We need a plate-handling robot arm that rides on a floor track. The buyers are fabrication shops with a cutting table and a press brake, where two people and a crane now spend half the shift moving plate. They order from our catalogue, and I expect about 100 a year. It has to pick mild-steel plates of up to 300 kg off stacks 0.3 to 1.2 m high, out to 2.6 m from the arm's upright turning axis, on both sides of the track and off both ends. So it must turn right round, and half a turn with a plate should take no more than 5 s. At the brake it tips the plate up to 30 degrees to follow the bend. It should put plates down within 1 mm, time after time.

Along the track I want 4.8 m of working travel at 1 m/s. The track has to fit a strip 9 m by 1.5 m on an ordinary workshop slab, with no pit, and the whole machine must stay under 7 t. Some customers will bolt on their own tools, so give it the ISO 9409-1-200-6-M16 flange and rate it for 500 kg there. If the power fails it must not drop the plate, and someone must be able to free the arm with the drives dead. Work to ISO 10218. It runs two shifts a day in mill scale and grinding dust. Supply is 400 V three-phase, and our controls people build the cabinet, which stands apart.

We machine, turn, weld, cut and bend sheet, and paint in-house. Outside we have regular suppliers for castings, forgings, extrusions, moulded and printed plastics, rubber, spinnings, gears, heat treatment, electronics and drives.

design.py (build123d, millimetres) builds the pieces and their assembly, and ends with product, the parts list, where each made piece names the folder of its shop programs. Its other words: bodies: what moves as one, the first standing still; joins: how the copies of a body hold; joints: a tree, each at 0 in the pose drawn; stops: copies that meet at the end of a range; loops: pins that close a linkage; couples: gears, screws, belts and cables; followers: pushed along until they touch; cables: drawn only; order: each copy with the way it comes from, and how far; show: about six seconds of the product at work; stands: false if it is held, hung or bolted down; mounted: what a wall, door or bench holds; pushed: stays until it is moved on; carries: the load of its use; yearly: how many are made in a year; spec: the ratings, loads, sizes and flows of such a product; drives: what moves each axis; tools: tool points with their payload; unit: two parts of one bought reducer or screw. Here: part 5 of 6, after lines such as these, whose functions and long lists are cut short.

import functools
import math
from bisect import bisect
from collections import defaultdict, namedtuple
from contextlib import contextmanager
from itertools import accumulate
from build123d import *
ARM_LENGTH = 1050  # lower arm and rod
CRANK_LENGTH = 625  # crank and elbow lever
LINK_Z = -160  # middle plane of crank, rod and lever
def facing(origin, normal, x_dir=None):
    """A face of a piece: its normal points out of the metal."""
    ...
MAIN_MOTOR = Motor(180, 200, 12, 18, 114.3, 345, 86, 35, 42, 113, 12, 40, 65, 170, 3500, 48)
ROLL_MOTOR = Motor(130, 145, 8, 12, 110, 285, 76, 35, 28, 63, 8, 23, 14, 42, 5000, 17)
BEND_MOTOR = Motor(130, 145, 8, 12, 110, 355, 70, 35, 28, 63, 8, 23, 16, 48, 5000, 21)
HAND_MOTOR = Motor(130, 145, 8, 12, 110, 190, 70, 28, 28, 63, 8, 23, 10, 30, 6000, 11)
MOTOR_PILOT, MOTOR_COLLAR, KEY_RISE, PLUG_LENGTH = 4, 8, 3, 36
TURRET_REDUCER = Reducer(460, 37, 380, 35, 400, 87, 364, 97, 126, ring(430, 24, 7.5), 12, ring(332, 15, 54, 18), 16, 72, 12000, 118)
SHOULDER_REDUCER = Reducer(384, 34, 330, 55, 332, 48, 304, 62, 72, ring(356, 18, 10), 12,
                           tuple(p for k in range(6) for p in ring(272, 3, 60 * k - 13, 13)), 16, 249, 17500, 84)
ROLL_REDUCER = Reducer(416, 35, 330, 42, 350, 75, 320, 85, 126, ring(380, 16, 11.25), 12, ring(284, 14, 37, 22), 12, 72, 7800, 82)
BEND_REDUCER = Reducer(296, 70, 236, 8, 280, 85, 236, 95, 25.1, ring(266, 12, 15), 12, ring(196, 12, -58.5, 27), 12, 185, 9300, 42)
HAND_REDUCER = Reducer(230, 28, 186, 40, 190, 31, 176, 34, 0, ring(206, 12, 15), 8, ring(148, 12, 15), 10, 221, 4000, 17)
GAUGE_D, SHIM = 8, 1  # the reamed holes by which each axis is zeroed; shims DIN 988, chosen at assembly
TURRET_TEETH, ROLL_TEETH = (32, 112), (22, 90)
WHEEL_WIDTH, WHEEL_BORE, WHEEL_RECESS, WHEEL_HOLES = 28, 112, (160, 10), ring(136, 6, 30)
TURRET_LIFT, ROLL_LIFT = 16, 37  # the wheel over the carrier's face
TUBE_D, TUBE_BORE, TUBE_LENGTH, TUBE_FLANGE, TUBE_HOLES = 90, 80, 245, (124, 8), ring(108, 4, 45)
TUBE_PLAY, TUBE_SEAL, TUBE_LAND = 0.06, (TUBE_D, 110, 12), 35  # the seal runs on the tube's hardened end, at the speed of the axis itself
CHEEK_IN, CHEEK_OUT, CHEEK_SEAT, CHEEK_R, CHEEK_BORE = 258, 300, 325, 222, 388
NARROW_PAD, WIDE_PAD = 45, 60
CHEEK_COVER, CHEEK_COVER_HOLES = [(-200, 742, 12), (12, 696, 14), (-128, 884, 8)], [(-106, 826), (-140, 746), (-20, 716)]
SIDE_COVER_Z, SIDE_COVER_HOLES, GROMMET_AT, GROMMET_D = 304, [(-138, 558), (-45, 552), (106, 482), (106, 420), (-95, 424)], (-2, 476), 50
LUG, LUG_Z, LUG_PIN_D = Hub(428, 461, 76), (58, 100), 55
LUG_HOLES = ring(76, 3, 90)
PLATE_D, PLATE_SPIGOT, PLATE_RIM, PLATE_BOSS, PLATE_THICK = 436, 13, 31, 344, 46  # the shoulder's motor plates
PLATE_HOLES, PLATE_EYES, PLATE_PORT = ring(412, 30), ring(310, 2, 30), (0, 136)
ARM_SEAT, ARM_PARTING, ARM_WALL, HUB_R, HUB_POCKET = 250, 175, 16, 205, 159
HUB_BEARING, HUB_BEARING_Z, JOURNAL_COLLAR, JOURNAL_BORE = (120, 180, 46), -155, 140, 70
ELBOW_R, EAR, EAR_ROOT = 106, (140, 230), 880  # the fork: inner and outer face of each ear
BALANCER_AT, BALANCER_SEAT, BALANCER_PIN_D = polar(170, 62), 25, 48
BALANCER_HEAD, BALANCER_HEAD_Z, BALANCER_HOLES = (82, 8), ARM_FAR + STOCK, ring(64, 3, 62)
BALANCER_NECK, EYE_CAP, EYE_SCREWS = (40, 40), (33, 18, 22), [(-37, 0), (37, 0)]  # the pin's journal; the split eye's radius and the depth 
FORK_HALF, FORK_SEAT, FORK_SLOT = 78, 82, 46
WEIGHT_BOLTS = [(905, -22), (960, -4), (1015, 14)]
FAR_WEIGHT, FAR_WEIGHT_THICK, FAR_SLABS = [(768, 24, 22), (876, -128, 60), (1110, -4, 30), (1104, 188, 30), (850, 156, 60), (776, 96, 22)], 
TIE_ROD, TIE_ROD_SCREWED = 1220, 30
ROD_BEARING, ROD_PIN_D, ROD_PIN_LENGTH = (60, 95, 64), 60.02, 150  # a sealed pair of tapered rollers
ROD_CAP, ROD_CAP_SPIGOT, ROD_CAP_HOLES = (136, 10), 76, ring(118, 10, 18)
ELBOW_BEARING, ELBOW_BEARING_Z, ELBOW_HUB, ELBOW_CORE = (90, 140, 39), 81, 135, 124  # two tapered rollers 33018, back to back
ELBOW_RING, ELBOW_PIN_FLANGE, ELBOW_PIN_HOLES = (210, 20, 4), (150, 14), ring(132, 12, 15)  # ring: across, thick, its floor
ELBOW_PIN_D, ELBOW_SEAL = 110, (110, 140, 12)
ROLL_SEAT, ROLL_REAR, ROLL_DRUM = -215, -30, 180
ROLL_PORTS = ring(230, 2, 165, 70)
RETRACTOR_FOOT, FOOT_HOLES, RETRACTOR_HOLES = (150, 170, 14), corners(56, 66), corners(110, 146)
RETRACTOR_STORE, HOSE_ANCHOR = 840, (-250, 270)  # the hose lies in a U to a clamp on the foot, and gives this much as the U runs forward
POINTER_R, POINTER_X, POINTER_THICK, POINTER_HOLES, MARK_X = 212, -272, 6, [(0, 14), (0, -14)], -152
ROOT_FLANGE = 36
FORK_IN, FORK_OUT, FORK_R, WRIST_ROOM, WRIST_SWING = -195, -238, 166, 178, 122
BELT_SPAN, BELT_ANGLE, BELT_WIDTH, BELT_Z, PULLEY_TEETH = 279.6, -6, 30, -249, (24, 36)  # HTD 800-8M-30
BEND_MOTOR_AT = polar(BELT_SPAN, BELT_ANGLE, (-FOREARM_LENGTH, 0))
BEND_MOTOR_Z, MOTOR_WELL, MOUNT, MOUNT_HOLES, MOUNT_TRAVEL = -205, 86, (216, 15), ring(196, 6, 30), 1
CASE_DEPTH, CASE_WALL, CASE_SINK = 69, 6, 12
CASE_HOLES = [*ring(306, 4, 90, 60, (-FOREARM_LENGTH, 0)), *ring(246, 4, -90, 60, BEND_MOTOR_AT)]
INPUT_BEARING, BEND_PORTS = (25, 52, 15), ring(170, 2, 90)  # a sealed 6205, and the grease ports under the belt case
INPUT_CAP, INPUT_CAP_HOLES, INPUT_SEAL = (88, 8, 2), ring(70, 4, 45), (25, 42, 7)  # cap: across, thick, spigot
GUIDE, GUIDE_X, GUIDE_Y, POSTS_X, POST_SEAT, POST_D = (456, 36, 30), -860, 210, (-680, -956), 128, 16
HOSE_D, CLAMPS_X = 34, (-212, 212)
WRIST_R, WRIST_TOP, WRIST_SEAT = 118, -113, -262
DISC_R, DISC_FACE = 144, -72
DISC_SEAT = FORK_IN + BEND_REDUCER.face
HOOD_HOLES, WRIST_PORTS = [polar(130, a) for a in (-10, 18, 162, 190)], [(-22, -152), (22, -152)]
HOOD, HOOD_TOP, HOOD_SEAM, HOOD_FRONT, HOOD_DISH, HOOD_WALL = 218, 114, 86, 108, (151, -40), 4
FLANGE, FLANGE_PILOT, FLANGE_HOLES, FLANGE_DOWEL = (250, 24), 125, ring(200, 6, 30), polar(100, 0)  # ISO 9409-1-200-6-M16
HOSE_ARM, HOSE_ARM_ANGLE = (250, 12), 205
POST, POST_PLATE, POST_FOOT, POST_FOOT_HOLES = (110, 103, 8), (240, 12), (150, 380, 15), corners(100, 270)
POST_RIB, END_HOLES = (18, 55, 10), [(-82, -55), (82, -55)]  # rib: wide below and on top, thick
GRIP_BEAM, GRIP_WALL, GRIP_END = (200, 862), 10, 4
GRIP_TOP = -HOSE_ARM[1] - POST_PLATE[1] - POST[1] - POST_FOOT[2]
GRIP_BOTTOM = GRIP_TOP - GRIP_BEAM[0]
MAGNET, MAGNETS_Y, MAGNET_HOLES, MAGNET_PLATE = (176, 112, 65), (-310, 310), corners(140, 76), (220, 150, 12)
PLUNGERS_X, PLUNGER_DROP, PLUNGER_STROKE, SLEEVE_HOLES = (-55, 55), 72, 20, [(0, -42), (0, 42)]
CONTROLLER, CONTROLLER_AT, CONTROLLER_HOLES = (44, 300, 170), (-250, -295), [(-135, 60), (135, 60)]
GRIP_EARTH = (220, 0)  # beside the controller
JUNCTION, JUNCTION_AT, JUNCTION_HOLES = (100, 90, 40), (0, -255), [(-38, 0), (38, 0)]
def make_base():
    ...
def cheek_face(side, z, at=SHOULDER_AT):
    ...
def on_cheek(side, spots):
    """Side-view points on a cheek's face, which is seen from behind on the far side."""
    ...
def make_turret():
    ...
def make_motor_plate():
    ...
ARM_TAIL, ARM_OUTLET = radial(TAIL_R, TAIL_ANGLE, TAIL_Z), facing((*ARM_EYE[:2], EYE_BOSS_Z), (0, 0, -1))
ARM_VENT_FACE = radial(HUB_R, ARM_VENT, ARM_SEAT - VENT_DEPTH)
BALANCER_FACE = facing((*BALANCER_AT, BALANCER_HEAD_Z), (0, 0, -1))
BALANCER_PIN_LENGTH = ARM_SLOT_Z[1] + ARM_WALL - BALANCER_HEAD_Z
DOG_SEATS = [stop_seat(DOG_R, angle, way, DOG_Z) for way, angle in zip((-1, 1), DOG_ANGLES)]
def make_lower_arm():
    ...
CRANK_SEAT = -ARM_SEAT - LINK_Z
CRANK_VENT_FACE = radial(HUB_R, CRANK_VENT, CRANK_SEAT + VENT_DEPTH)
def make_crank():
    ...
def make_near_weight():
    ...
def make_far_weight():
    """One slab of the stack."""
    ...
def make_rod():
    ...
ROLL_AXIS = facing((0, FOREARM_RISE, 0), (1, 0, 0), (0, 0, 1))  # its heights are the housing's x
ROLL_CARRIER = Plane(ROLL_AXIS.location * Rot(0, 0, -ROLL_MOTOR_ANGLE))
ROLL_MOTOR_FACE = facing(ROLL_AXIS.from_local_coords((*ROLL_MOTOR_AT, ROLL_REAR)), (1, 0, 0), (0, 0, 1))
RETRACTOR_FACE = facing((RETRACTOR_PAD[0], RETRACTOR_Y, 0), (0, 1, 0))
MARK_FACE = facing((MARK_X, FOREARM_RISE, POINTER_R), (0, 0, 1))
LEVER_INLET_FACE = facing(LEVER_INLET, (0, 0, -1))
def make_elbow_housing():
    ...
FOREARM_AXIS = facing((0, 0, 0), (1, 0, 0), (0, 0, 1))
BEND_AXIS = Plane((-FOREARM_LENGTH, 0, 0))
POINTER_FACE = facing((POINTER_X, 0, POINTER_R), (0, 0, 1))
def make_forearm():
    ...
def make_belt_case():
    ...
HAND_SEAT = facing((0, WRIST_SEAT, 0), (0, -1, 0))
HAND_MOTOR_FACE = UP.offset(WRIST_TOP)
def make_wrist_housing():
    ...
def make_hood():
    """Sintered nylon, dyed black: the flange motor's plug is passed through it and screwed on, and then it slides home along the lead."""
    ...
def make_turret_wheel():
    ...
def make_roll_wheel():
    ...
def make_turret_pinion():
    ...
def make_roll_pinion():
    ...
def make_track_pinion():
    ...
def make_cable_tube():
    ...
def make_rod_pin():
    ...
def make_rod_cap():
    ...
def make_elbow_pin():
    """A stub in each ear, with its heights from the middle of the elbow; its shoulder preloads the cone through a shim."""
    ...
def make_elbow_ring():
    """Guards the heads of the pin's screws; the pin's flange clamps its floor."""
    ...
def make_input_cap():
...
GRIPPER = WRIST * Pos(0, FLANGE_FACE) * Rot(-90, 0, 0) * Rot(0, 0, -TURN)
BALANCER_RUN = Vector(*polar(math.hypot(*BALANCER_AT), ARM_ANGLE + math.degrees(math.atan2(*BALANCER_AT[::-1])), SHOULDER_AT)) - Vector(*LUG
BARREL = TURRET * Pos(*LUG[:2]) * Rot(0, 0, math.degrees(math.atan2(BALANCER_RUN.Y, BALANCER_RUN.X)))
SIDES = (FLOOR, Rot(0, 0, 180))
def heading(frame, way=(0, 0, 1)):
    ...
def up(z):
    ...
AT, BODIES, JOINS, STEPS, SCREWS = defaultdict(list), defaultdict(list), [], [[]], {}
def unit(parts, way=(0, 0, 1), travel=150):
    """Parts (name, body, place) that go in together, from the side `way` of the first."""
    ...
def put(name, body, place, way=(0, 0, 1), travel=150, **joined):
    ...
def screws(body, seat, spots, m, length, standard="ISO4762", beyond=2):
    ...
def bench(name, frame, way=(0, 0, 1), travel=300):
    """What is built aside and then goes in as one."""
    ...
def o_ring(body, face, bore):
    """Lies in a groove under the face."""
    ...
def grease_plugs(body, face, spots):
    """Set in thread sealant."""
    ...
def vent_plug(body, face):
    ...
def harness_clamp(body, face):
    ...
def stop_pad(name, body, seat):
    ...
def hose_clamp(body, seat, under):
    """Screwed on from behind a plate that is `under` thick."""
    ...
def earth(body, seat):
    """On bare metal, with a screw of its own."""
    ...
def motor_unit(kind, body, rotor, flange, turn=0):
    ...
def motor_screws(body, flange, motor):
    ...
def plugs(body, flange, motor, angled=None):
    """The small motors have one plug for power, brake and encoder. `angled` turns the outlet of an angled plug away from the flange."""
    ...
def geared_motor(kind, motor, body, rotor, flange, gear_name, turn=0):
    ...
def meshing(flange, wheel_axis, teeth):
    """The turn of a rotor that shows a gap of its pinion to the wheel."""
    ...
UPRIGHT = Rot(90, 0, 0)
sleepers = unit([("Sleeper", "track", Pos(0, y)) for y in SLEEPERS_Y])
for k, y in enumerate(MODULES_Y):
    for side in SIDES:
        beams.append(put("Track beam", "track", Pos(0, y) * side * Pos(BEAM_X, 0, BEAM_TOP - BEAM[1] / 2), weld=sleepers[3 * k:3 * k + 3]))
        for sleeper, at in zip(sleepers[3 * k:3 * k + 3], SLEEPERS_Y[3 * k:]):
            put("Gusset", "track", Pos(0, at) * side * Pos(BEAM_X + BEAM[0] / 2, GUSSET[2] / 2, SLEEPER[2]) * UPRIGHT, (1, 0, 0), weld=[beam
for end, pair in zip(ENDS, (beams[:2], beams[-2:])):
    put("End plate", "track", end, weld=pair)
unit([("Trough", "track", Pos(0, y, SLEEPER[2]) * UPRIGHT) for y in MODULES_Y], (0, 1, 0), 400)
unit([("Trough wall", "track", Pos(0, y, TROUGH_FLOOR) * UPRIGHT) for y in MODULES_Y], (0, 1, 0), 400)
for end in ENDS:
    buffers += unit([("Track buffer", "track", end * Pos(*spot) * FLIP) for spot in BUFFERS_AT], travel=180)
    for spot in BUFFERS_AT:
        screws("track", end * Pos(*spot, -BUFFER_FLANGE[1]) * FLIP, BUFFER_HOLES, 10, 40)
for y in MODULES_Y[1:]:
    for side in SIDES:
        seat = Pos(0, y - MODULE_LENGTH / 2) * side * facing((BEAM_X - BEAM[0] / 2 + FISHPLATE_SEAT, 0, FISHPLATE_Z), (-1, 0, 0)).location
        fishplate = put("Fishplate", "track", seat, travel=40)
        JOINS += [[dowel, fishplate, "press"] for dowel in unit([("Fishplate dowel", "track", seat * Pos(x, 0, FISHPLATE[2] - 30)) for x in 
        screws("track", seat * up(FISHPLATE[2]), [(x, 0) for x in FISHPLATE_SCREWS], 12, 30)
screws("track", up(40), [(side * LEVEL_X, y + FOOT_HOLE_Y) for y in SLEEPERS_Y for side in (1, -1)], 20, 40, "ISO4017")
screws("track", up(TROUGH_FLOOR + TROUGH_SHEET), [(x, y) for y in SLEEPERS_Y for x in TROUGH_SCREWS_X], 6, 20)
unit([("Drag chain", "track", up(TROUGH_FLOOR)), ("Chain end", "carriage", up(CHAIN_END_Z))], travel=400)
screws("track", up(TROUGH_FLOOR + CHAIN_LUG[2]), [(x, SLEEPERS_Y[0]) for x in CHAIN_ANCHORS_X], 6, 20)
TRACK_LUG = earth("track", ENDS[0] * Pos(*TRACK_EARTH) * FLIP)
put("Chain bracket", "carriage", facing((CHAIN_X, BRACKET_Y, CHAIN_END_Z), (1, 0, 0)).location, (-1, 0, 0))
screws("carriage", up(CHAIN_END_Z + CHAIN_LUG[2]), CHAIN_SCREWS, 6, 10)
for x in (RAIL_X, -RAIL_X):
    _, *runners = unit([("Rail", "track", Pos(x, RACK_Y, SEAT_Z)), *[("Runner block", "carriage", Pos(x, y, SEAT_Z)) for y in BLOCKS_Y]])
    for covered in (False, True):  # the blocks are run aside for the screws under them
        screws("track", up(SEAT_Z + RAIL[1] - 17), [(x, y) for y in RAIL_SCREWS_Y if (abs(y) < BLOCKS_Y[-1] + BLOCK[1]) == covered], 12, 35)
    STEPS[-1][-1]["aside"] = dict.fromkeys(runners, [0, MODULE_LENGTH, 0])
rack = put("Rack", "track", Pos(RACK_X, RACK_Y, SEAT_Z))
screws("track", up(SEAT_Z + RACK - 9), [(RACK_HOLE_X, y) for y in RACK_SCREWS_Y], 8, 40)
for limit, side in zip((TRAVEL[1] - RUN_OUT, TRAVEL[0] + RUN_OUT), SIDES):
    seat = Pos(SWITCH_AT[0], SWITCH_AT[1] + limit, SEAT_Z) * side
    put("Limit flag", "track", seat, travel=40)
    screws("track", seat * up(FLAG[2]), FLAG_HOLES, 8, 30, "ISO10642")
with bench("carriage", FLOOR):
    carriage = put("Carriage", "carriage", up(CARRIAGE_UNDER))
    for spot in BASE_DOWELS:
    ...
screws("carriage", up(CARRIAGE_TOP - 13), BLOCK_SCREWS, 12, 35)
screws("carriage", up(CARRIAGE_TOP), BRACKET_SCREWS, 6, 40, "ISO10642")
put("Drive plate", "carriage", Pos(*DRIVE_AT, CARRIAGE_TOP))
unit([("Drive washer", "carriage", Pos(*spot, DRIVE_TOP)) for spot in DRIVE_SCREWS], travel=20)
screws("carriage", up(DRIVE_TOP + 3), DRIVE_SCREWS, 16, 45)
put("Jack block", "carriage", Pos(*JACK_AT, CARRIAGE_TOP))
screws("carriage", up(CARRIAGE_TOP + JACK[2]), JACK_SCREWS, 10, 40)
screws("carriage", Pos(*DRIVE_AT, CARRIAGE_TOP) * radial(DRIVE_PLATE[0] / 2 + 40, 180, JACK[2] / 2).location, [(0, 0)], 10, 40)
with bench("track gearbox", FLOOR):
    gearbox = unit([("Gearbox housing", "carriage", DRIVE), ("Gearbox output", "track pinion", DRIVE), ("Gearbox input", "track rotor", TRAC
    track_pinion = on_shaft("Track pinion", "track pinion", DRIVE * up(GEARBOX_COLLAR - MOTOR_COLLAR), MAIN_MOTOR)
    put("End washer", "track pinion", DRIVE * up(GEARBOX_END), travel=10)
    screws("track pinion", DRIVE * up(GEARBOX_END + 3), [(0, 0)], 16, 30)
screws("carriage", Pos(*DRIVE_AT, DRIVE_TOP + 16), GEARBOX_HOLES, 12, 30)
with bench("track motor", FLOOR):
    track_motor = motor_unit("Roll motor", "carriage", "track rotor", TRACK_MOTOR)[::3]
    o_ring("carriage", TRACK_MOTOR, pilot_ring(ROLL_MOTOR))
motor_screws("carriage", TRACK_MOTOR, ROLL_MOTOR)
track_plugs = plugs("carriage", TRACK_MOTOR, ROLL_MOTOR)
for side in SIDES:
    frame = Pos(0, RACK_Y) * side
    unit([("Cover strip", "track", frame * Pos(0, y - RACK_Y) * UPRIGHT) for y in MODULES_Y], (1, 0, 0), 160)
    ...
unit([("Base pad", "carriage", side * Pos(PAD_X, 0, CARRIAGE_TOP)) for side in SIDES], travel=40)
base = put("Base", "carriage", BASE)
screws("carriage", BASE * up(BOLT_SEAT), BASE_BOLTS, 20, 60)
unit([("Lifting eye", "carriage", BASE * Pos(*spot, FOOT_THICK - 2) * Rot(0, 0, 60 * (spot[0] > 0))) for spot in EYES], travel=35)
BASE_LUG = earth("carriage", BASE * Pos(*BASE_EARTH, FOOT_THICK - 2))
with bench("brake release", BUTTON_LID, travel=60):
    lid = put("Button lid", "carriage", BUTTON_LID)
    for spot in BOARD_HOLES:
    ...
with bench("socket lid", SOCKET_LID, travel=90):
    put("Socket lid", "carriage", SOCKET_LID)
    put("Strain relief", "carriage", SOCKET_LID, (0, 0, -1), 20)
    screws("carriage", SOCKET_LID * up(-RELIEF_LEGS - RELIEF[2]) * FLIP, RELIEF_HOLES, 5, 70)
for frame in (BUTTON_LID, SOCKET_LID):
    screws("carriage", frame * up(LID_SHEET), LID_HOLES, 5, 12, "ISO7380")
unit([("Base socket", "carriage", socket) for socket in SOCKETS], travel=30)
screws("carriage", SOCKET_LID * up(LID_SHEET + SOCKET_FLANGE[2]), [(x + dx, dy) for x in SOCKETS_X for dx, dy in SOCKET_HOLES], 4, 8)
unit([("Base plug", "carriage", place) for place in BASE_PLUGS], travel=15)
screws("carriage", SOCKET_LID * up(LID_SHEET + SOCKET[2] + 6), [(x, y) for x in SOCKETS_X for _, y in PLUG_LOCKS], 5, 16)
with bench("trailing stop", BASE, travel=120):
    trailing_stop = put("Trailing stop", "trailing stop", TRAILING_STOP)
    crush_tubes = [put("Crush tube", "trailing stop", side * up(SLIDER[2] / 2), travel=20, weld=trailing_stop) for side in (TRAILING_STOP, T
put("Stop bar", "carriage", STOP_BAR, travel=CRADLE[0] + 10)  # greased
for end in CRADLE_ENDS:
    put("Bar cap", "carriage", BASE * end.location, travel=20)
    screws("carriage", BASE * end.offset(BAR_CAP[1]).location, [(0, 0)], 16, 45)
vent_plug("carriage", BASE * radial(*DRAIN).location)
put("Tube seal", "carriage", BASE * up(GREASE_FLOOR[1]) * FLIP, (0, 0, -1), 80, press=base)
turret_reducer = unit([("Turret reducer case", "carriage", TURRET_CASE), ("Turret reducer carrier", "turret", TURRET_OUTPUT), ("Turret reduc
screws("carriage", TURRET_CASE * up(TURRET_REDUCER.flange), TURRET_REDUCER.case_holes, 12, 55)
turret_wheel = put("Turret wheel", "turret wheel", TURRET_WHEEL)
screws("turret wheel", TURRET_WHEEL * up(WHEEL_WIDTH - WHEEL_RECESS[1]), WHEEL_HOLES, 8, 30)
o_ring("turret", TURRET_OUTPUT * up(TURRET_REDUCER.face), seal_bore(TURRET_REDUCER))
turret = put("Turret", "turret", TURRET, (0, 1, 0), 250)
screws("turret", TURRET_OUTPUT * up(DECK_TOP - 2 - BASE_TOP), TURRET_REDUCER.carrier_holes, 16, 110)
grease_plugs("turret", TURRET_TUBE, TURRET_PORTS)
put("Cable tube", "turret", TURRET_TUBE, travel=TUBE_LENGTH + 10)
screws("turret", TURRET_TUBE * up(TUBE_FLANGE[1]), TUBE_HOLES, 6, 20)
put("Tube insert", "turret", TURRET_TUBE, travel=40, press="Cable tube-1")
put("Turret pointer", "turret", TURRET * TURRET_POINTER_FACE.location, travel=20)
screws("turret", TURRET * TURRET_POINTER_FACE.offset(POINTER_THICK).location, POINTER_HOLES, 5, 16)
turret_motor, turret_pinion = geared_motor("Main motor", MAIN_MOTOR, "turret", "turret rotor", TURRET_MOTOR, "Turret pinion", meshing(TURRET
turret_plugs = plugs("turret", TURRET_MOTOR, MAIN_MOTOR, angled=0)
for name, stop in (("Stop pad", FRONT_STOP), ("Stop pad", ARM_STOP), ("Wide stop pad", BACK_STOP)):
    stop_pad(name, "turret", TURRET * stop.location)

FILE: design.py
# ---------------------------------------------------------------- shoulder: the lower arm on the near side, the crank on the far side
with bench("arm and crank", SHOULDER, (0, 1, 0), 800):
    lower_arm = put("Lower arm", "lower arm", ARM)
    vent_plug("lower arm", ARM * ARM_VENT_FACE.location)
    TAIL_CLAMP, OUTLET_CLAMP = (harness_clamp("lower arm", ARM * face.location) for face in (ARM_TAIL, ARM_OUTLET))
    for seat in DOG_SEATS:
        stop_pad("Wide stop pad", "lower arm", ARM * seat.location)
    put("Balancer pin", "lower arm", ARM * Pos(*BALANCER_AT, BALANCER_HEAD_Z), (0, 0, -1), BALANCER_PIN_LENGTH + 10)
    screws("lower arm", ARM * BALANCER_FACE.offset(BALANCER_HEAD[1]).location, BALANCER_HOLES, 6, 20, "ISO10642")
    with bench("crank", CRANK, (0, 0, -1), 100):
        crank = put("Crank", "crank", CRANK)
        vent_plug("crank", CRANK * CRANK_VENT_FACE.location)
        HUB_SEAT = SHOULDER * up(HUB_BEARING_Z)
        JOINS.append([unit([("Hub bearing outer ring", "crank", HUB_SEAT), ("Hub bearing inner ring", "lower arm", HUB_SEAT)])[0], crank, "press"])
INPUT_REACH = 180
shoulder_motors, shoulder_gears, shoulder_reducers, shoulder_plugs, SHOULDER_MOTORS = [], [], [], [], []
for side, link, seat in ((1, "lower arm", ARM * up(ARM_SEAT)), (-1, "crank", CRANK * up(CRANK_SEAT) * FLIP)):
    motor_plate = TURRET * cheek_face(side, CHEEK_SEAT - PLATE_SPIGOT).location
    shoulder_reducers.append(unit([("Shoulder reducer case", link, seat), ("Shoulder reducer carrier", "turret", motor_plate * up(-SHOULDER_REDUCER.face))], travel=200))
    screws(link, seat * up(SHOULDER_REDUCER.flange), SHOULDER_REDUCER.case_holes, 12, 55)
    o_ring("turret", motor_plate, seal_bore(SHOULDER_REDUCER))
    put("Motor plate", "turret", motor_plate)
    screws("turret", motor_plate * up(PLATE_THICK - 17), SHOULDER_REDUCER.carrier_holes, 16, 55)
    screws("turret", motor_plate * up(PLATE_RIM - 8), PLATE_HOLES, 10, 30)
    grease_plugs("turret", motor_plate * up(PLATE_THICK), [PLATE_PORT])
    SHOULDER_MOTORS.append(motor_plate * up(PLATE_THICK) * (Rot(0, 180, 0) if side > 0 else FLIP))
    pair, driver = geared_motor("Main motor", MAIN_MOTOR, "turret", link + " rotor", SHOULDER_MOTORS[-1], "Shoulder input gear")
    shoulder_motors.append(pair)
    shoulder_gears.append(driver)
    shoulder_plugs.append(plugs("turret", SHOULDER_MOTORS[-1], MAIN_MOTOR))
    with bench(f"{link} side cover", TURRET, (0, 0, side), 40):
        put("Side cover", "turret", TURRET * up(side * (SIDE_COVER_Z + 1.5) - 1.5))
        put("Grommet", "turret", TURRET * cheek_face(side, SIDE_COVER_Z, GROMMET_AT).location, travel=20)
    screws("turret", TURRET * cheek_face(side, SIDE_COVER_Z + 3, (0, 0)).location, on_cheek(side, SIDE_COVER_HOLES), 5, 12, "ISO7380")
    put("Cheek cover", "turret", TURRET * up(side * (CHEEK_OUT + 1.5) - 1.5), (0, 0, side), 60)
    screws("turret", TURRET * cheek_face(side, CHEEK_OUT + 3, (0, 0)).location, on_cheek(side, CHEEK_COVER_HOLES), 5, 12, "ISO7380")
# The balancer goes in empty, from behind, and is charged when both its eyes are fast. It is changed the same way, with the shoulder whole
ROD_END = BARREL * Pos(BALANCER_RUN.length, 0)
unit([("Balancer barrel", "balancer", BARREL), ("Balancer rod", "balancer rod", ROD_END)], (-1, 0, 0), 1150)
put("Lug pin", "turret", TURRET * Pos(*LUG[:2], -LUG_Z[1]), (0, 0, -1), 2 * LUG_Z[1] + 5)
screws("turret", TURRET * cheek_face(-1, LUG_Z[1] + 8, LUG[:2]).location, LUG_HOLES, 6, 20)
eye_cap = put("Eye cap", "balancer rod", ROD_END)
STEPS[-1][-1] = {"put": [eye_cap], "path": [heading(ROD_END, (28, 0, 0)), heading(ROD_END, (0, 250, 0))]}
screws("balancer rod", ROD_END * facing((-EYE_CAP[1], 0, 0), (-1, 0, 0)).location, EYE_SCREWS, 8, 35)
STEPS[-1][-1] = {"put": STEPS[-1][-1]["put"], "path": [heading(ROD_END, way) for way in ((-100, 0, 0), (0, 0, 40), (0, 400, 0))]}

# ---------------------------------------------------------------- rod, elbow and counterweights
ROD_ENDS = [("crank", CRANK * Pos(CRANK_LENGTH, 0)), ("elbow", ELBOW * Pos(CRANK_LENGTH, 0, LINK_Z))]
rod_cones = []
with bench("rod", ROD, (1, 0, 0)):
    rod = put("Rod", "rod", ROD)
    for link, eye in ROD_ENDS:
        cup, cones = unit([("Rod bearing cup", "rod", eye * up(-ROD_BEARING[2] / 2)), ("Rod bearing cones", link, eye * up(-ROD_BEARING[2] / 2))])
        JOINS.append([cup, rod, "press"])
        put("Circlip", "rod", eye * up(ROD_BEARING[2] / 2), travel=20)
        rod_cones.append(cones)
ELBOW_SIDES = (ELBOW, ELBOW * FLIP)
with bench("elbow", ARM, (1, 0, 0), 300):
    elbow_housing = put("Elbow housing", "elbow", ELBOW)
    INLET_CLAMP = harness_clamp("elbow", ELBOW * LEVER_INLET_FACE.location)
    for side in ELBOW_SIDES:  # packed with grease
        cup, _ = unit([("Elbow bearing cup", "elbow", side * up(ELBOW_BEARING_Z)), ("Elbow bearing cones", "lower arm", side * up(ELBOW_BEARING_Z))])
        JOINS.append([cup, elbow_housing, "press"])
        put("Elbow shim", "lower arm", side * up(ELBOW_BEARING_Z + ELBOW_BEARING[2]), travel=30)
        put("Elbow seal", "elbow", side * up(ELBOW_HUB - 1 - ELBOW_SEAL[2]), travel=30, press=elbow_housing)
for side in (1, -1):
    ear = ARM * cheek_face(side, 0, (ARM_LENGTH, 0)).location
    put("Elbow ring", "lower arm", ear * up(EAR[1]), travel=30)
    put("Elbow pin", "lower arm", ear, travel=180)
    screws("lower arm", ear * up(EAR[1] + ELBOW_RING[2] + ELBOW_PIN_FLANGE[1]), ELBOW_PIN_HOLES, 8, 40)
for (link, eye), cones in zip(ROD_ENDS, rod_cones):
    put("Rod pin", link, eye, (0, 0, -1), 170, press=cones)
    for face in (eye * up(FORK_SEAT), eye * FLIP * up(FORK_SEAT)):
        put("Rod shim", link, face * up(ROD_BEARING[2] / 2 - FORK_SEAT), travel=60)  # so that the caps clamp the cones as they seat
        put("Rod cap", link, face, travel=60)
        screws(link, face * up(ROD_CAP[1]), ROD_CAP_HOLES, 6, 20, "ISO10642")
put("Near weight", "crank", CRANK * up(FORK_SEAT), travel=50)
unit([("Tie rod", "crank", CRANK * Pos(*spot, FORK_SEAT + TIE_ROD_SCREWED) * FLIP) for spot in WEIGHT_BOLTS], travel=220)
for k in range(FAR_SLABS):
    put("Far weight", "crank", CRANK * up(-FORK_SEAT - k * FAR_WEIGHT_THICK), (0, 0, -1), (FAR_SLABS - k) * FAR_WEIGHT_THICK + 50)
for name, z in (("Tie washer", 0), ("Tie nut", 3)):
    unit([(name, "crank", CRANK * Pos(*spot, -FORK_SEAT - FAR_SLABS * FAR_WEIGHT_THICK - z) * FLIP) for spot in WEIGHT_BOLTS], travel=40)
for k in range(1, len(WEIGHT_BOLTS) + 1):  # thread locker holds each rod in the near weight, and its nut on the rod
    JOINS += [[f"Tie rod-{k}", "Near weight-1", "glue"], [f"Tie nut-{k}", f"Tie rod-{k}", "glue"]]

# ---------------------------------------------------------------- axis 4 and the forearm
ROLL_OUTPUT = ELBOW * ROLL_CARRIER.offset(ROLL_SEAT).location
ROLL_CASE = FOREARM * FOREARM_AXIS.offset(ROLL_SEAT).location
ROLL_WHEEL = ROLL_OUTPUT * up(ROLL_REDUCER.face + ROLL_LIFT)
with bench("roll reducer", ROLL_CASE, (0, 0, -1)):
    roll_reducer = unit([("Roll reducer case", "forearm", ROLL_CASE), ("Roll reducer carrier", "elbow", ROLL_OUTPUT), ("Roll reducer sleeve", "roll wheel", ROLL_OUTPUT)])
    roll_wheel = put("Roll wheel", "roll wheel", ROLL_WHEEL)
    screws("roll wheel", ROLL_WHEEL * up(WHEEL_WIDTH - WHEEL_RECESS[1]), WHEEL_HOLES, 8, 30)
    o_ring("elbow", ROLL_OUTPUT * up(ROLL_REDUCER.face), seal_bore(ROLL_REDUCER))
screws("elbow", ROLL_OUTPUT * up(ROLL_REDUCER.face - 100) * FLIP, on_cheek(-1, ROLL_REDUCER.carrier_holes), 12, 120)
JOINS += [[cap, roll_reducer[0], "press"] for cap in unit([("Sealing cap", "forearm", ROLL_OUTPUT * Pos(*spot, -ROLL_REDUCER.spigot - 6)) for spot in ROLL_REDUCER.carrier_holes], (0, 0, -1), 10)]
ROLL_TUBE = ELBOW * ROLL_AXIS.offset(ROLL_REAR).location
put("Cable tube", "elbow", ROLL_TUBE, travel=TUBE_LENGTH + 10)
screws("elbow", ROLL_TUBE * up(TUBE_FLANGE[1]), TUBE_HOLES, 6, 20)
put("Tube seal", "forearm", ROLL_CASE * up(-ROLL_REDUCER.spigot - 4) * FLIP, travel=30, press=roll_reducer[0])
grease_plugs("elbow", ROLL_TUBE * up(-2), ROLL_PORTS)
ROLL_DRIVE = ELBOW * ROLL_MOTOR_FACE.location * FLIP * Rot(0, 0, -90)
roll_motor, roll_pinion = geared_motor("Roll motor", ROLL_MOTOR, "elbow", "roll rotor", ROLL_DRIVE, "Roll pinion", meshing(ROLL_DRIVE, ROLL_CASE, ROLL_TEETH[0]))
roll_plugs = plugs("elbow", ROLL_DRIVE, ROLL_MOTOR)
# The input bearing of axis 5 is pressed on its shaft, and both into the bare forearm, whose fork lies on an anvil
BEND_CASE, BEND_OUTPUT = FOREARM * BEND_AXIS.offset(FORK_IN).location, WRIST * up(FORK_IN)
INPUT_SEAT, FORK_FACE = BEND_CASE * up(INPUT_BEARING_Z), BEND_CASE * up(FORK_OUT - FORK_IN) * FLIP
with bench("forearm", FOREARM, (-1, 0, 0), 150):
    forearm = put("Forearm", "forearm", FOREARM, (0, 0, -1))
    with bench("bend input", FORK_FACE, travel=80):
        bend_input = put("Bend input shaft", "bend input", BEND_CASE, (0, 0, -1))
        outer, inner = unit([("Input bearing outer ring", "forearm", INPUT_SEAT), ("Input bearing inner ring", "bend input", INPUT_SEAT)], (0, 0, -1), 70)
JOINS += [[outer, forearm, "press"], [inner, bend_input, "press"]]
for half in (ROLL_REDUCER.case_holes[:8], ROLL_REDUCER.case_holes[8:]):
    screws("forearm", ROLL_CASE * up(-ROOT_FLANGE) * FLIP, half, 12, 60, beyond=60)
for name, link, face in (("Roll pointer", "forearm", FOREARM * POINTER_FACE.location), ("Roll mark", "elbow", ELBOW * MARK_FACE.location)):
    put(name, link, face, travel=20)
    screws(link, face * up(POINTER_THICK), POINTER_HOLES, 5, 16)

# ---------------------------------------------------------------- axis 5
bend_reducer = unit([("Bend reducer case", "forearm", BEND_CASE), ("Bend reducer carrier", "wrist", BEND_OUTPUT)])
screws("forearm", BEND_CASE * up(FORK_OUT + 13 - FORK_IN) * FLIP, BEND_REDUCER.case_holes, 12, 55)
with bench("input cap", FORK_FACE, travel=80):
    input_cap = put("Input cap", "forearm", FORK_FACE)
    put("Input seal", "forearm", FORK_FACE * up(1 - INPUT_CAP[2]), (0, 0, -1), 20, press=input_cap)
screws("forearm", FORK_FACE * up(INPUT_CAP[1]), INPUT_CAP_HOLES, 6, 16, "ISO10642")
grease_plugs("forearm", FORK_FACE, BEND_PORTS)
put("Input key", "bend input", BEND_CASE, (1, 0, 0), 10)
BEND_DRIVE = FOREARM * facing((*BEND_MOTOR_AT, BEND_MOTOR_Z), (0, 0, -1)).location
SMALL_PULLEY, LARGE_PULLEY = BEND_DRIVE * up(BEND_MOTOR_Z - BELT_Z - PULLEY_HUB), BEND_CASE * up(BEND_INPUT_END)
with bench("bend motor", BEND_DRIVE, travel=450):
    bend_motor = motor_unit("Bend motor", "forearm", "bend rotor", BEND_DRIVE)[::3]
    put("Motor mount", "forearm", BEND_DRIVE)
    motor_screws("forearm", BEND_DRIVE, BEND_MOTOR)
    small_pulley = put("Motor pulley", "bend rotor", SMALL_PULLEY, travel=60)
    screws("bend rotor", SMALL_PULLEY * facing((BEND_MOTOR.shaft / 2 + KEY_RISE + 6, 0, 8), (1, 0, 0)).location, [(0, 0)], 6, 6, "ISO4026")
unit([("Washer", "forearm", BEND_DRIVE * Pos(*spot, MOUNT[1])) for spot in MOUNT_HOLES], travel=30)
screws("forearm", BEND_DRIVE * up(MOUNT[1] + 1.6), MOUNT_HOLES, 8, 30)
bend_plugs = plugs("forearm", BEND_DRIVE, BEND_MOTOR, angled=-90)
belt = put("Belt", "forearm", FOREARM * BEND_AXIS.offset(BELT_Z).location * Rot(0, 0, BELT_ANGLE), (0, 0, -1), 60)
large_pulley = put("Reducer pulley", "bend input", LARGE_PULLEY, (0, 0, -1), 60)
screws("bend input", LARGE_PULLEY * facing((INPUT_SHAFT.shaft / 2 + KEY_RISE + 6, 0, 8), (1, 0, 0)).location, [(0, 0)], 6, 6, "ISO4026")
put("Belt case", "forearm", FOREARM * up(FORK_OUT), (0, 0, -1))
screws("forearm", FOREARM * up(FORK_OUT - CASE_DEPTH + CASE_SINK) * FLIP, on_cheek(-1, CASE_HOLES), 6, 70)

# ---------------------------------------------------------------- wrist and axis 6
o_ring("wrist", WRIST * up(DISC_SEAT), seal_bore(BEND_REDUCER))
put("Wrist housing", "wrist", WRIST)
screws("wrist", WRIST * up(DISC_FACE - 13), BEND_REDUCER.carrier_holes, 12, 35)
HAND_CASE, TOOL_FLANGE = WRIST * HAND_SEAT.location, GRIPPER * up(FLANGE[1]) * FLIP
hand_reducer = unit([("Hand reducer case", "wrist", HAND_CASE), ("Hand reducer carrier", "flange", TOOL_FLANGE * up(-HAND_REDUCER.face))])
screws("wrist", HAND_CASE * up(HAND_REDUCER.flange - 9), HAND_REDUCER.case_holes, 8, 35)
HAND_DRIVE, HAND_REACH = WRIST * HAND_MOTOR_FACE.location * FLIP * Rot(0, 0, 180), 106
hand_motor, hand_gear = geared_motor("Hand motor", HAND_MOTOR, "wrist", "hand rotor", HAND_DRIVE, "Hand input gear")
STEPS[-1][-2] = {"put": ["@hand rotor"], "path": [heading(WRIST, (0, HAND_REACH + 4, 0)), heading(WRIST, (0, 0, 300))]}
grease_plugs("wrist", WRIST * up(WRIST_R + 10), WRIST_PORTS)
hand_plugs = plugs("wrist", HAND_DRIVE, HAND_MOTOR)
put("Hood", "wrist", WRIST, travel=260)
screws("wrist", WRIST * up(HOOD_DISH[1]), HOOD_HOLES, 5, 40)
o_ring("flange", TOOL_FLANGE, seal_bore(HAND_REDUCER))
tool_flange = put("Tool flange", "flange", TOOL_FLANGE)
screws("flange", TOOL_FLANGE * up(FLANGE[1] - 11), HAND_REDUCER.carrier_holes, 10, 30)
put("Tool dowel", "flange", TOOL_FLANGE * Pos(*FLANGE_DOWEL, 6), travel=30, press=tool_flange)

# ---------------------------------------------------------------- gripper
HOSE_CLAMP = GRIPPER * Pos(*CLAMP_AT) * Rot(0, 0, HOSE_ARM_ANGLE + 90)

with bench("hose arm", GRIPPER, (0, 0, -1), 120):
    put("Hose arm", "flange", GRIPPER * up(-HOSE_ARM[1]))
    hose_clamp("flange", HOSE_CLAMP, HOSE_ARM[1])
with bench("post", GRIPPER, (0, 0, -1), 60):
    post = put("Post", "flange", GRIPPER * up(GRIP_TOP + POST_FOOT[2] + POST[1] / 2))
    put("Post plate", "flange", GRIPPER * up(-HOSE_ARM[1] - POST_PLATE[1]), weld=post)
    put("Post foot", "flange", GRIPPER * up(GRIP_TOP), (0, 0, -1), weld=post)
    for side in SIDES:
        put("Post rib", "flange", GRIPPER * side * Pos(POST[0] / 2, POST_RIB[2] / 2, GRIP_TOP + POST_FOOT[2]) * UPRIGHT, (1, 0, 0), 80, weld=[post, "Post plate-1", "Post foot-1"])
screws("flange", GRIPPER * up(-HOSE_ARM[1] - POST_PLATE[1]) * FLIP, FLANGE_HOLES, 16, 45)
BEAM_UNDER = GRIPPER * up(GRIP_BOTTOM)
CONTROLLER_FACE = GRIPPER * facing((-GRIP_BEAM[0] / 2, CONTROLLER_AT[0], GRIP_TOP - GRIP_BEAM[0] / 2), (-1, 0, 0)).location
JUNCTION_FACE = GRIPPER * Pos(*JUNCTION_AT, GRIP_TOP)
plungers = []
with bench("gripper", GRIPPER, (0, 0, -1), 100):
    grip_beam = put("Gripper beam", "flange", GRIPPER * up(GRIP_TOP - GRIP_BEAM[0] / 2))
    for side in SIDES:
        put("Beam end", "flange", GRIPPER * side * Pos(0, -GRIP_BEAM[1] / 2, GRIP_TOP - GRIP_BEAM[0] / 2) * UPRIGHT, weld=grip_beam)
        put("Guard", "flange", BEAM_UNDER * side * Pos(GUARD_X, -GRIP_BEAM[1] / 2 - GRIP_END) * Rot(0, 180, 0), weld=grip_beam)
    for name, y in zip(("near magnet", "far magnet"), MAGNETS_Y):
        for x in PLUNGERS_X:
            plungers.append(unit([("Plunger sleeve", "flange", BEAM_UNDER * Pos(x, y)), ("Plunger", name, BEAM_UNDER * Pos(x, y))], (0, 0, -1), 30))
            screws("flange", BEAM_UNDER * Pos(x, y, -10) * FLIP, SLEEVE_HOLES, 8, 20)
        magnet_seat = BEAM_UNDER * Pos(0, y, -PLUNGER_DROP - MAGNET_PLATE[2])
        put("Magnet plate", name, magnet_seat, (0, 0, -1), 30)
        screws(name, magnet_seat * FLIP, [(x, 0) for x in PLUNGERS_X], 10, 30, "ISO10642")
        put("Magnet", name, magnet_seat, (0, 0, -1), 30)
        screws(name, magnet_seat * up(-50) * FLIP, MAGNET_HOLES, 8, 60)
    put("Plate sensor", "flange", BEAM_UNDER * Pos(*SENSOR_AT), (0, 0, -1), 30)
    screws("flange", BEAM_UNDER * Pos(*SENSOR_AT, -10) * FLIP, SLEEVE_HOLES, 8, 20)
    for name, face, spots in (("Magnet controller", CONTROLLER_FACE, CONTROLLER_HOLES), ("Junction box", JUNCTION_FACE, JUNCTION_HOLES)):
        put(name, "flange", face, travel=30)
        screws("flange", face * up(6), spots, 6, 16)
    GRIP_LUG = earth("flange", CONTROLLER_FACE * Pos(*GRIP_EARTH) * Rot(0, 0, 90))
screws("flange", GRIPPER * up(GRIP_TOP + POST_FOOT[2]), POST_FOOT_HOLES, 10, 25)

# ---------------------------------------------------------------- the hose's retractor and guide
FOOT_SEAT = ELBOW * RETRACTOR_FACE.location
RETRACTOR_SEAT = FOOT_SEAT * up(RETRACTOR_FOOT[2])
ANCHOR_CLAMP = RETRACTOR_SEAT * Pos(*HOSE_ANCHOR)
with bench("retractor foot", FOOT_SEAT, travel=150):
    put("Retractor foot", "elbow", FOOT_SEAT)
    hose_clamp("elbow", ANCHOR_CLAMP, RETRACTOR_FOOT[2])
screws("elbow", RETRACTOR_SEAT, FOOT_HOLES, 8, 25, "ISO10642")
put("Retractor", "elbow", RETRACTOR_SEAT)
screws("elbow", RETRACTOR_SEAT * up(6), RETRACTOR_HOLES, 8, 20)
GUIDE_SEAT = FOREARM * Pos(GUIDE_X, GUIDE_Y) * Rot(-90, 0, 0)
GUIDE_POSTS = [(x - GUIDE_X, 0) for x in POSTS_X]
unit([("Guide post", "forearm", GUIDE_SEAT * Pos(*spot, POST_SEAT - GUIDE_Y)) for spot in GUIDE_POSTS])
with bench("hose guide", GUIDE_SEAT):
    put("Guide rail", "forearm", GUIDE_SEAT)
    unit([("Hose guide", "forearm", GUIDE_SEAT * Pos(x, 0, 3)) for x in CLAMPS_X])
    screws("forearm", GUIDE_SEAT * FLIP, [(x, 0) for x in CLAMPS_X], 6, 16)
screws("forearm", GUIDE_SEAT * up(3), GUIDE_POSTS, 8, 100)


if __name__ == "__main__":
    assembly = Compound(children=[
        *[place * make_sleeper() for place in AT["Sleeper"]],  # Sleeper
        *[place * make_track_beam() for place in AT["Track beam"]],  # Track beam
        *[place * make_gusset() for place in AT["Gusset"]],  # Gusset
        *[place * make_end_plate() for place in AT["End plate"]],  # End plate
        *[place * make_track_buffer() for place in AT["Track buffer"]],  # Track buffer
        *[place * make_fishplate() for place in AT["Fishplate"]],  # Fishplate
        *[place * make_dowel(16, 30) for place in AT["Fishplate dowel"]],  # Fishplate dowel
        *[place * make_trough() for place in AT["Trough"]],  # Trough
        *[place * make_trough_wall() for place in AT["Trough wall"]],  # Trough wall
        AT["Drag chain"][0] * make_drag_chain(),  # Drag chain-1
        AT["Chain end"][0] * make_chain_end(),  # Chain end-1
        *[place * make_earth_lug() for place in AT["Earth lug"]],  # Earth lug
        *[place * make_washer(8.4, 15, 0.8) for place in AT["Toothed washer"]],  # Toothed washer
        AT["Chain bracket"][0] * make_chain_bracket(),  # Chain bracket-1
        *[place * make_rail() for place in AT["Rail"]],  # Rail
        *[place * make_runner_block() for place in AT["Runner block"]],  # Runner block
        AT["Rack"][0] * make_rack(),  # Rack-1
        *[place * make_limit_flag() for place in AT["Limit flag"]],  # Limit flag
        AT["Carriage"][0] * make_carriage(),  # Carriage-1
        *[place * make_dowel(16, 60) for place in AT["Base dowel"]],  # Base dowel
        AT["Limit switch"][0] * make_limit_switch(),  # Limit switch-1
        AT["Cable cleat"][0] * make_cable_cleat(),  # Cable cleat-1
        AT["Rack lubricator"][0] * make_lubricator(),  # Rack lubricator-1
        AT["Drive plate"][0] * make_drive_plate(),  # Drive plate-1
        *[place * make_washer(17, 30, 3) for place in AT["Drive washer"]],  # Drive washer
        AT["Jack block"][0] * make_jack_block(),  # Jack block-1
        AT["Gearbox housing"][0] * make_gearbox_housing(),  # Gearbox housing-1
        AT["Gearbox output"][0] * make_gearbox_output(),  # Gearbox output-1
        AT["Gearbox input"][0] * make_gearbox_input(),  # Gearbox input-1
        AT["Track pinion"][0] * make_track_pinion(),  # Track pinion-1
        AT["End washer"][0] * make_washer(17, 50, 3),  # End washer-1
        *[place * make_stator(ROLL_MOTOR) for place in AT["Roll motor stator"]],  # Roll motor stator
        *[place * make_brake(ROLL_MOTOR) for place in AT["Roll motor brake"]],  # Roll motor brake
        *[place * make_encoder(ROLL_MOTOR) for place in AT["Roll motor encoder"]],  # Roll motor encoder
        *[place * make_rotor(ROLL_MOTOR) for place in AT["Roll motor rotor"]],  # Roll motor rotor
        *[place * make_plug(ROLL_MOTOR.plug) for place in AT["Hybrid plug"]],  # Hybrid plug
        *[place * make_cover_strip() for place in AT["Cover strip"]],  # Cover strip
        *[place * make_cover_strap() for place in AT["Cover strap"]],  # Cover strap
        *[place * make_base_pad() for place in AT["Base pad"]],  # Base pad
        AT["Base"][0] * make_base(),  # Base-1
        *[place * make_lifting_eye() for place in AT["Lifting eye"]],  # Lifting eye
        AT["Button lid"][0] * make_button_lid(),  # Button lid-1
        *[place * make_standoff() for place in AT["Standoff"]],  # Standoff
        AT["Button foil"][0] * make_button_foil(),  # Button foil-1
        AT["Brake board"][0] * make_brake_board(),  # Brake board-1
        AT["Socket lid"][0] * make_socket_lid(),  # Socket lid-1
        *[place * make_base_socket() for place in AT["Base socket"]],  # Base socket
        *[place * make_base_plug() for place in AT["Base plug"]],  # Base plug
        AT["Strain relief"][0] * make_strain_relief(),  # Strain relief-1
        AT["Trailing stop"][0] * make_trailing_stop(),  # Trailing stop-1
        *[place * make_crush_tube() for place in AT["Crush tube"]],  # Crush tube
        AT["Stop bar"][0] * make_stop_bar(),  # Stop bar-1
        *[place * make_bar_cap() for place in AT["Bar cap"]],  # Bar cap
        *[place * make_lip_seal(TUBE_SEAL) for place in AT["Tube seal"]],  # Tube seal
        *[place * make_plug(MAIN_MOTOR.plug) for place in AT["Power plug"]],  # Power plug
        AT["Turret reducer case"][0] * make_case(TURRET_REDUCER),  # Turret reducer case-1
        AT["Turret reducer carrier"][0] * make_carrier(TURRET_REDUCER),  # Turret reducer carrier-1
        AT["Turret reducer sleeve"][0] * make_centre_sleeve(TURRET_REDUCER, TURRET_LIFT),  # Turret reducer sleeve-1
        AT["Turret wheel"][0] * make_turret_wheel(),  # Turret wheel-1
        AT["Turret"][0] * make_turret(),  # Turret-1
        *[place * make_cable_tube() for place in AT["Cable tube"]],  # Cable tube
        AT["Tube insert"][0] * make_tube_insert(),  # Tube insert-1
        AT["Turret pointer"][0] * make_turret_pointer(),  # Turret pointer-1
        *[place * make_stator(MAIN_MOTOR) for place in AT["Main motor stator"]],  # Main motor stator
        *[place * make_brake(MAIN_MOTOR) for place in AT["Main motor brake"]],  # Main motor brake
        *[place * make_encoder(MAIN_MOTOR) for place in AT["Main motor encoder"]],  # Main motor encoder
        *[place * make_rotor(MAIN_MOTOR) for place in AT["Main motor rotor"]],  # Main motor rotor
        AT["Turret pinion"][0] * make_turret_pinion(),  # Turret pinion-1
        AT["Angled power plug"][0] * make_angled_plug(MAIN_MOTOR.plug),  # Angled power plug-1
        *[place * make_plug(23) for place in AT["Signal plug"]],  # Signal plug
        *[place * make_stop_pad(NARROW_PAD) for place in AT["Stop pad"]],  # Stop pad
        *[place * make_stop_pad(WIDE_PAD) for place in AT["Wide stop pad"]],  # Wide stop pad
        AT["Lower arm"][0] * make_lower_arm(),  # Lower arm-1
        *[place * make_harness_clamp() for place in AT["Harness clamp"]],  # Harness clamp
        *[place * make_taper_ring(True) for place in AT["Elbow bearing cup"]],  # Elbow bearing cup
        *[place * make_taper_ring(False) for place in AT["Elbow bearing cones"]],  # Elbow bearing cones
        *[place * make_washer(90.2, 109.8, SHIM) for place in AT["Elbow shim"]],  # Elbow shim
        *[place * make_elbow_ring() for place in AT["Elbow ring"]],  # Elbow ring
        *[place * make_lip_seal(ELBOW_SEAL) for place in AT["Elbow seal"]],  # Elbow seal
        AT["Balancer barrel"][0] * make_balancer_barrel(),  # Balancer barrel-1
        AT["Balancer rod"][0] * make_balancer_rod(BALANCER_RUN.length),  # Balancer rod-1
        AT["Lug pin"][0] * make_lug_pin(),  # Lug pin-1
        AT["Eye cap"][0] * make_eye_cap(),  # Eye cap-1
        AT["Balancer pin"][0] * make_balancer_pin(),  # Balancer pin-1
        AT["Crank"][0] * make_crank(),  # Crank-1
        AT["Hub bearing outer ring"][0] * make_bearing_ring(HUB_BEARING, True),  # Hub bearing outer ring-1
        AT["Hub bearing inner ring"][0] * make_bearing_ring(HUB_BEARING, False),  # Hub bearing inner ring-1
        *[place * make_case(SHOULDER_REDUCER) for place in AT["Shoulder reducer case"]],  # Shoulder reducer case
        *[place * make_carrier(SHOULDER_REDUCER) for place in AT["Shoulder reducer carrier"]],  # Shoulder reducer carrier
        *[place * make_motor_plate() for place in AT["Motor plate"]],  # Motor plate
        *[place * make_input_gear(MAIN_MOTOR, SHOULDER_REDUCER, INPUT_REACH) for place in AT["Shoulder input gear"]],  # Shoulder input gear
        *[place * make_side_cover() for place in AT["Side cover"]],  # Side cover
        *[place * make_grommet() for place in AT["Grommet"]],  # Grommet
        *[place * make_cheek_cover() for place in AT["Cheek cover"]],  # Cheek cover
        AT["Rod"][0] * make_rod(),  # Rod-1
        *[place * make_bearing_ring(ROD_BEARING, True) for place in AT["Rod bearing cup"]],  # Rod bearing cup
        *[place * make_bearing_ring(ROD_BEARING, False) for place in AT["Rod bearing cones"]],  # Rod bearing cones
        *[place * make_circlip() for place in AT["Circlip"]],  # Circlip
        *[place * make_washer(60.2, 74.8, SHIM) for place in AT["Rod shim"]],  # Rod shim
        AT["Elbow housing"][0] * make_elbow_housing(),  # Elbow housing-1
        *[place * make_elbow_pin() for place in AT["Elbow pin"]],  # Elbow pin
        *[place * make_rod_pin() for place in AT["Rod pin"]],  # Rod pin

        *[place * make_rod_cap() for place in AT["Rod cap"]],  # Rod cap
        AT["Near weight"][0] * make_near_weight(),  # Near weight-1
        *[place * make_far_weight() for place in AT["Far weight"]],  # Far weight
        *[place * make_dowel(20, TIE_ROD) for place in AT["Tie rod"]],  # Tie rod
        *[place * make_washer(21, 37, 3) for place in AT["Tie washer"]],  # Tie washer
        *[place * make_tie_nut() for place in AT["Tie nut"]],  # Tie nut
        AT["Roll reducer case"][0] * make_case(ROLL_REDUCER, tapped_holes=True, lid=True),  # Roll reducer case-1
        AT["Roll reducer carrier"][0] * make_carrier(ROLL_REDUCER, through=True),  # Roll reducer carrier-1
        AT["Roll reducer sleeve"][0] * make_centre_sleeve(ROLL_REDUCER, ROLL_LIFT),  # Roll reducer sleeve-1
        AT["Roll wheel"][0] * make_roll_wheel(),  # Roll wheel-1
        *[place * make_sealing_cap() for place in AT["Sealing cap"]],  # Sealing cap
        AT["Roll pinion"][0] * make_roll_pinion(),  # Roll pinion-1
        AT["Forearm"][0] * make_forearm(),  # Forearm-1
        AT["Roll pointer"][0] * make_roll_pointer(),  # Roll pointer-1
        AT["Roll mark"][0] * make_roll_mark(),  # Roll mark-1
        AT["Bend reducer case"][0] * make_case(BEND_REDUCER, tapped_holes=True),  # Bend reducer case-1
        AT["Bend reducer carrier"][0] * make_carrier(BEND_REDUCER),  # Bend reducer carrier-1
        AT["Bend input shaft"][0] * make_bend_input(),  # Bend input shaft-1
        AT["Input bearing outer ring"][0] * make_ball_ring(True),  # Input bearing outer ring-1
        AT["Input bearing inner ring"][0] * make_ball_ring(False),  # Input bearing inner ring-1
        AT["Input cap"][0] * make_input_cap(),  # Input cap-1
        AT["Input seal"][0] * make_lip_seal(INPUT_SEAL),  # Input seal-1
        AT["Input key"][0] * make_input_key(),  # Input key-1
        AT["Bend motor stator"][0] * make_stator(BEND_MOTOR),  # Bend motor stator-1
        AT["Bend motor brake"][0] * make_brake(BEND_MOTOR),  # Bend motor brake-1
        AT["Bend motor encoder"][0] * make_encoder(BEND_MOTOR),  # Bend motor encoder-1
        AT["Bend motor rotor"][0] * make_rotor(BEND_MOTOR),  # Bend motor rotor-1
        AT["Motor mount"][0] * make_motor_mount(),  # Motor mount-1
        AT["Motor pulley"][0] * make_pulley(PULLEY_TEETH[0], BEND_MOTOR),  # Motor pulley-1
        *[place * make_washer(8.4, 16, 1.6) for place in AT["Washer"]],  # Washer
        AT["Angled hybrid plug"][0] * make_angled_plug(BEND_MOTOR.plug),  # Angled hybrid plug-1
        AT["Belt"][0] * make_belt(),  # Belt-1
        AT["Reducer pulley"][0] * make_pulley(PULLEY_TEETH[1], INPUT_SHAFT),  # Reducer pulley-1
        AT["Belt case"][0] * make_belt_case(),  # Belt case-1
        AT["Wrist housing"][0] * make_wrist_housing(),  # Wrist housing-1
        AT["Hand reducer case"][0] * make_case(HAND_REDUCER, counterbored=True),  # Hand reducer case-1
        AT["Hand reducer carrier"][0] * make_carrier(HAND_REDUCER),  # Hand reducer carrier-1
        AT["Hand motor stator"][0] * make_stator(HAND_MOTOR),  # Hand motor stator-1
        AT["Hand motor brake"][0] * make_brake(HAND_MOTOR),  # Hand motor brake-1
        AT["Hand motor encoder"][0] * make_encoder(HAND_MOTOR),  # Hand motor encoder-1
        AT["Hand motor rotor"][0] * make_rotor(HAND_MOTOR),  # Hand motor rotor-1
        AT["Hand input gear"][0] * make_input_gear(HAND_MOTOR, HAND_REDUCER, HAND_REACH),  # Hand input gear-1
        AT["Hood"][0] * make_hood(),  # Hood-1
        AT["Tool flange"][0] * make_tool_flange(),  # Tool flange-1
        AT["Tool dowel"][0] * make_dowel(12, 40),  # Tool dowel-1
        AT["Hose arm"][0] * make_hose_arm(),  # Hose arm-1
        *[place * make_hose_clamp() for place in AT["Hose clamp"]],  # Hose clamp
        *[place * make_hose_guide() for place in AT["Hose guide"]],  # Hose guide
        AT["Post"][0] * make_post(),  # Post-1
        AT["Post plate"][0] * make_post_plate(),  # Post plate-1
        AT["Post foot"][0] * make_post_foot(),  # Post foot-1
        *[place * make_post_rib() for place in AT["Post rib"]],  # Post rib
        AT["Gripper beam"][0] * make_gripper_beam(),  # Gripper beam-1
        *[place * make_beam_end() for place in AT["Beam end"]],  # Beam end
        *[place * make_guard() for place in AT["Guard"]],  # Guard
        *[place * make_plunger_sleeve() for place in AT["Plunger sleeve"]],  # Plunger sleeve
        *[place * make_plunger() for place in AT["Plunger"]],  # Plunger
        *[place * make_magnet_plate() for place in AT["Magnet plate"]],  # Magnet plate
        *[place * make_magnet() for place in AT["Magnet"]],  # Magnet
        AT["Plate sensor"][0] * make_plate_sensor(),  # Plate sensor-1
        AT["Magnet controller"][0] * make_controller(),  # Magnet controller-1
        AT["Junction box"][0] * make_junction_box(),  # Junction box-1
        AT["Retractor foot"][0] * make_retractor_foot(),  # Retractor foot-1
        AT["Retractor"][0] * make_retractor(),  # Retractor-1
        *[place * make_guide_post() for place in AT["Guide post"]],  # Guide post
        AT["Guide rail"][0] * make_guide_rail(),  # Guide rail-1
        *[place * make_o_ring(114) for place in AT["O-ring 114x3"]],  # O-ring 114x3
        AT["O-ring 300x3"][0] * make_o_ring(300),  # O-ring 300x3-1
        *[place * make_o_ring(118) for place in AT["O-ring 118x3"]],  # O-ring 118x3
        *[place * make_o_ring(236) for place in AT["O-ring 236x3"]],  # O-ring 236x3
        AT["O-ring 254x3"][0] * make_o_ring(254),  # O-ring 254x3-1
        AT["O-ring 160x3"][0] * make_o_ring(160),  # O-ring 160x3-1
        *[place * make_screw("ISO7380", 5, 8) for place in AT["Button screw M5x8"]],  # Button screw M5x8
        *[place * make_screw("ISO7380", 5, 12) for place in AT["Button screw M5x12"]],  # Button screw M5x12
        *[place * make_screw("ISO7380", 10, 12) for place in AT["Button screw M10x12"]],  # Button screw M10x12
        *[place * make_screw("ISO4762", 3, 8) for place in AT["Cap screw M3x8"]],  # Cap screw M3x8
        *[place * make_screw("ISO4762", 4, 8) for place in AT["Cap screw M4x8"]],  # Cap screw M4x8
        *[place * make_screw("ISO4762", 5, 16) for place in AT["Cap screw M5x16"]],  # Cap screw M5x16
        *[place * make_screw("ISO4762", 5, 40) for place in AT["Cap screw M5x40"]],  # Cap screw M5x40
        *[place * make_screw("ISO4762", 5, 70) for place in AT["Cap screw M5x70"]],  # Cap screw M5x70
        *[place * make_screw("ISO4762", 6, 10) for place in AT["Cap screw M6x10"]],  # Cap screw M6x10
        *[place * make_screw("ISO4762", 6, 16) for place in AT["Cap screw M6x16"]],  # Cap screw M6x16
        *[place * make_screw("ISO4762", 6, 20) for place in AT["Cap screw M6x20"]],  # Cap screw M6x20
        *[place * make_screw("ISO4762", 6, 25) for place in AT["Cap screw M6x25"]],  # Cap screw M6x25
        *[place * make_screw("ISO4762", 6, 70) for place in AT["Cap screw M6x70"]],  # Cap screw M6x70
        *[place * make_screw("ISO4762", 8, 16) for place in AT["Cap screw M8x16"]],  # Cap screw M8x16
        *[place * make_screw("ISO4762", 8, 20) for place in AT["Cap screw M8x20"]],  # Cap screw M8x20
        *[place * make_screw("ISO4762", 8, 25) for place in AT["Cap screw M8x25"]],  # Cap screw M8x25
        *[place * make_screw("ISO4762", 8, 30) for place in AT["Cap screw M8x30"]],  # Cap screw M8x30
        *[place * make_screw("ISO4762", 8, 35) for place in AT["Cap screw M8x35"]],  # Cap screw M8x35
        *[place * make_screw("ISO4762", 8, 40) for place in AT["Cap screw M8x40"]],  # Cap screw M8x40
        *[place * make_screw("ISO4762", 8, 60) for place in AT["Cap screw M8x60"]],  # Cap screw M8x60
        *[place * make_screw("ISO4762", 8, 100) for place in AT["Cap screw M8x100"]],  # Cap screw M8x100
        *[place * make_screw("ISO4762", 10, 25) for place in AT["Cap screw M10x25"]],  # Cap screw M10x25
        *[place * make_screw("ISO4762", 10, 30) for place in AT["Cap screw M10x30"]],  # Cap screw M10x30
        *[place * make_screw("ISO4762", 10, 40) for place in AT["Cap screw M10x40"]],  # Cap screw M10x40
        *[place * make_screw("ISO4762", 12, 30) for place in AT["Cap screw M12x30"]],  # Cap screw M12x30
        *[place * make_screw("ISO4762", 12, 35) for place in AT["Cap screw M12x35"]],  # Cap screw M12x35
        *[place * make_screw("ISO4762", 12, 55) for place in AT["Cap screw M12x55"]],  # Cap screw M12x55
        *[place * make_screw("ISO4762", 12, 60) for place in AT["Cap screw M12x60"]],  # Cap screw M12x60
        *[place * make_screw("ISO4762", 12, 120) for place in AT["Cap screw M12x120"]],  # Cap screw M12x120
        AT["Cap screw M16x30"][0] * make_screw("ISO4762", 16, 30),  # Cap screw M16x30-1
        *[place * make_screw("ISO4762", 16, 45) for place in AT["Cap screw M16x45"]],  # Cap screw M16x45
        *[place * make_screw("ISO4762", 16, 55) for place in AT["Cap screw M16x55"]],  # Cap screw M16x55
        *[place * make_screw("ISO4762", 16, 110) for place in AT["Cap screw M16x110"]],  # Cap screw M16x110
        *[place * make_screw("ISO4762", 20, 60) for place in AT["Cap screw M20x60"]],  # Cap screw M20x60
        *[place * make_screw("ISO10642", 6, 16) for place in AT["Countersunk screw M6x16"]],  # Countersunk screw M6x16
        *[place * make_screw("ISO10642", 6, 20) for place in AT["Countersunk screw M6x20"]],  # Countersunk screw M6x20
        *[place * make_screw("ISO10642", 6, 40) for place in AT["Countersunk screw M6x40"]],  # Countersunk screw M6x40
        *[place * make_screw("ISO10642", 8, 25) for place in AT["Countersunk screw M8x25"]],  # Countersunk screw M8x25
        *[place * make_screw("ISO10642", 8, 30) for place in AT["Countersunk screw M8x30"]],  # Countersunk screw M8x30
        *[place * make_screw("ISO10642", 10, 30) for place in AT["Countersunk screw M10x30"]],  # Countersunk screw M10x30
        *[place * make_screw("ISO4017", 20, 40) for place in AT["Levelling screw M20x40"]],  # Levelling screw M20x40
        *[place * make_screw("ISO4026", 6, 6) for place in AT["Set screw M6x6"]],  # Set screw M6x6
        *[place * make_screw("ISO4026", 8, 8) for place in AT["Set screw M8x8"]],  # Set screw M8x8
        *[place * make_screw("ISO4026", 10, 10) for place in AT["Set screw M10x10"]],  # Set screw M10x10
    ])

# ================================================================ the product
ORANGE, BLACK, LIGHT, GREY, DARK = "#cf8a32 paint", "#1c1d20 paint", "#c9ccce paint", "#8d908f paint", "#3a3d40 paint"
EARTH_WIRE = "#8fb03a rubber"
IRON, STEEL, GEAR_STEEL = "ductile iron", "mild steel S235", "case-hardening steel 16MnCr5"
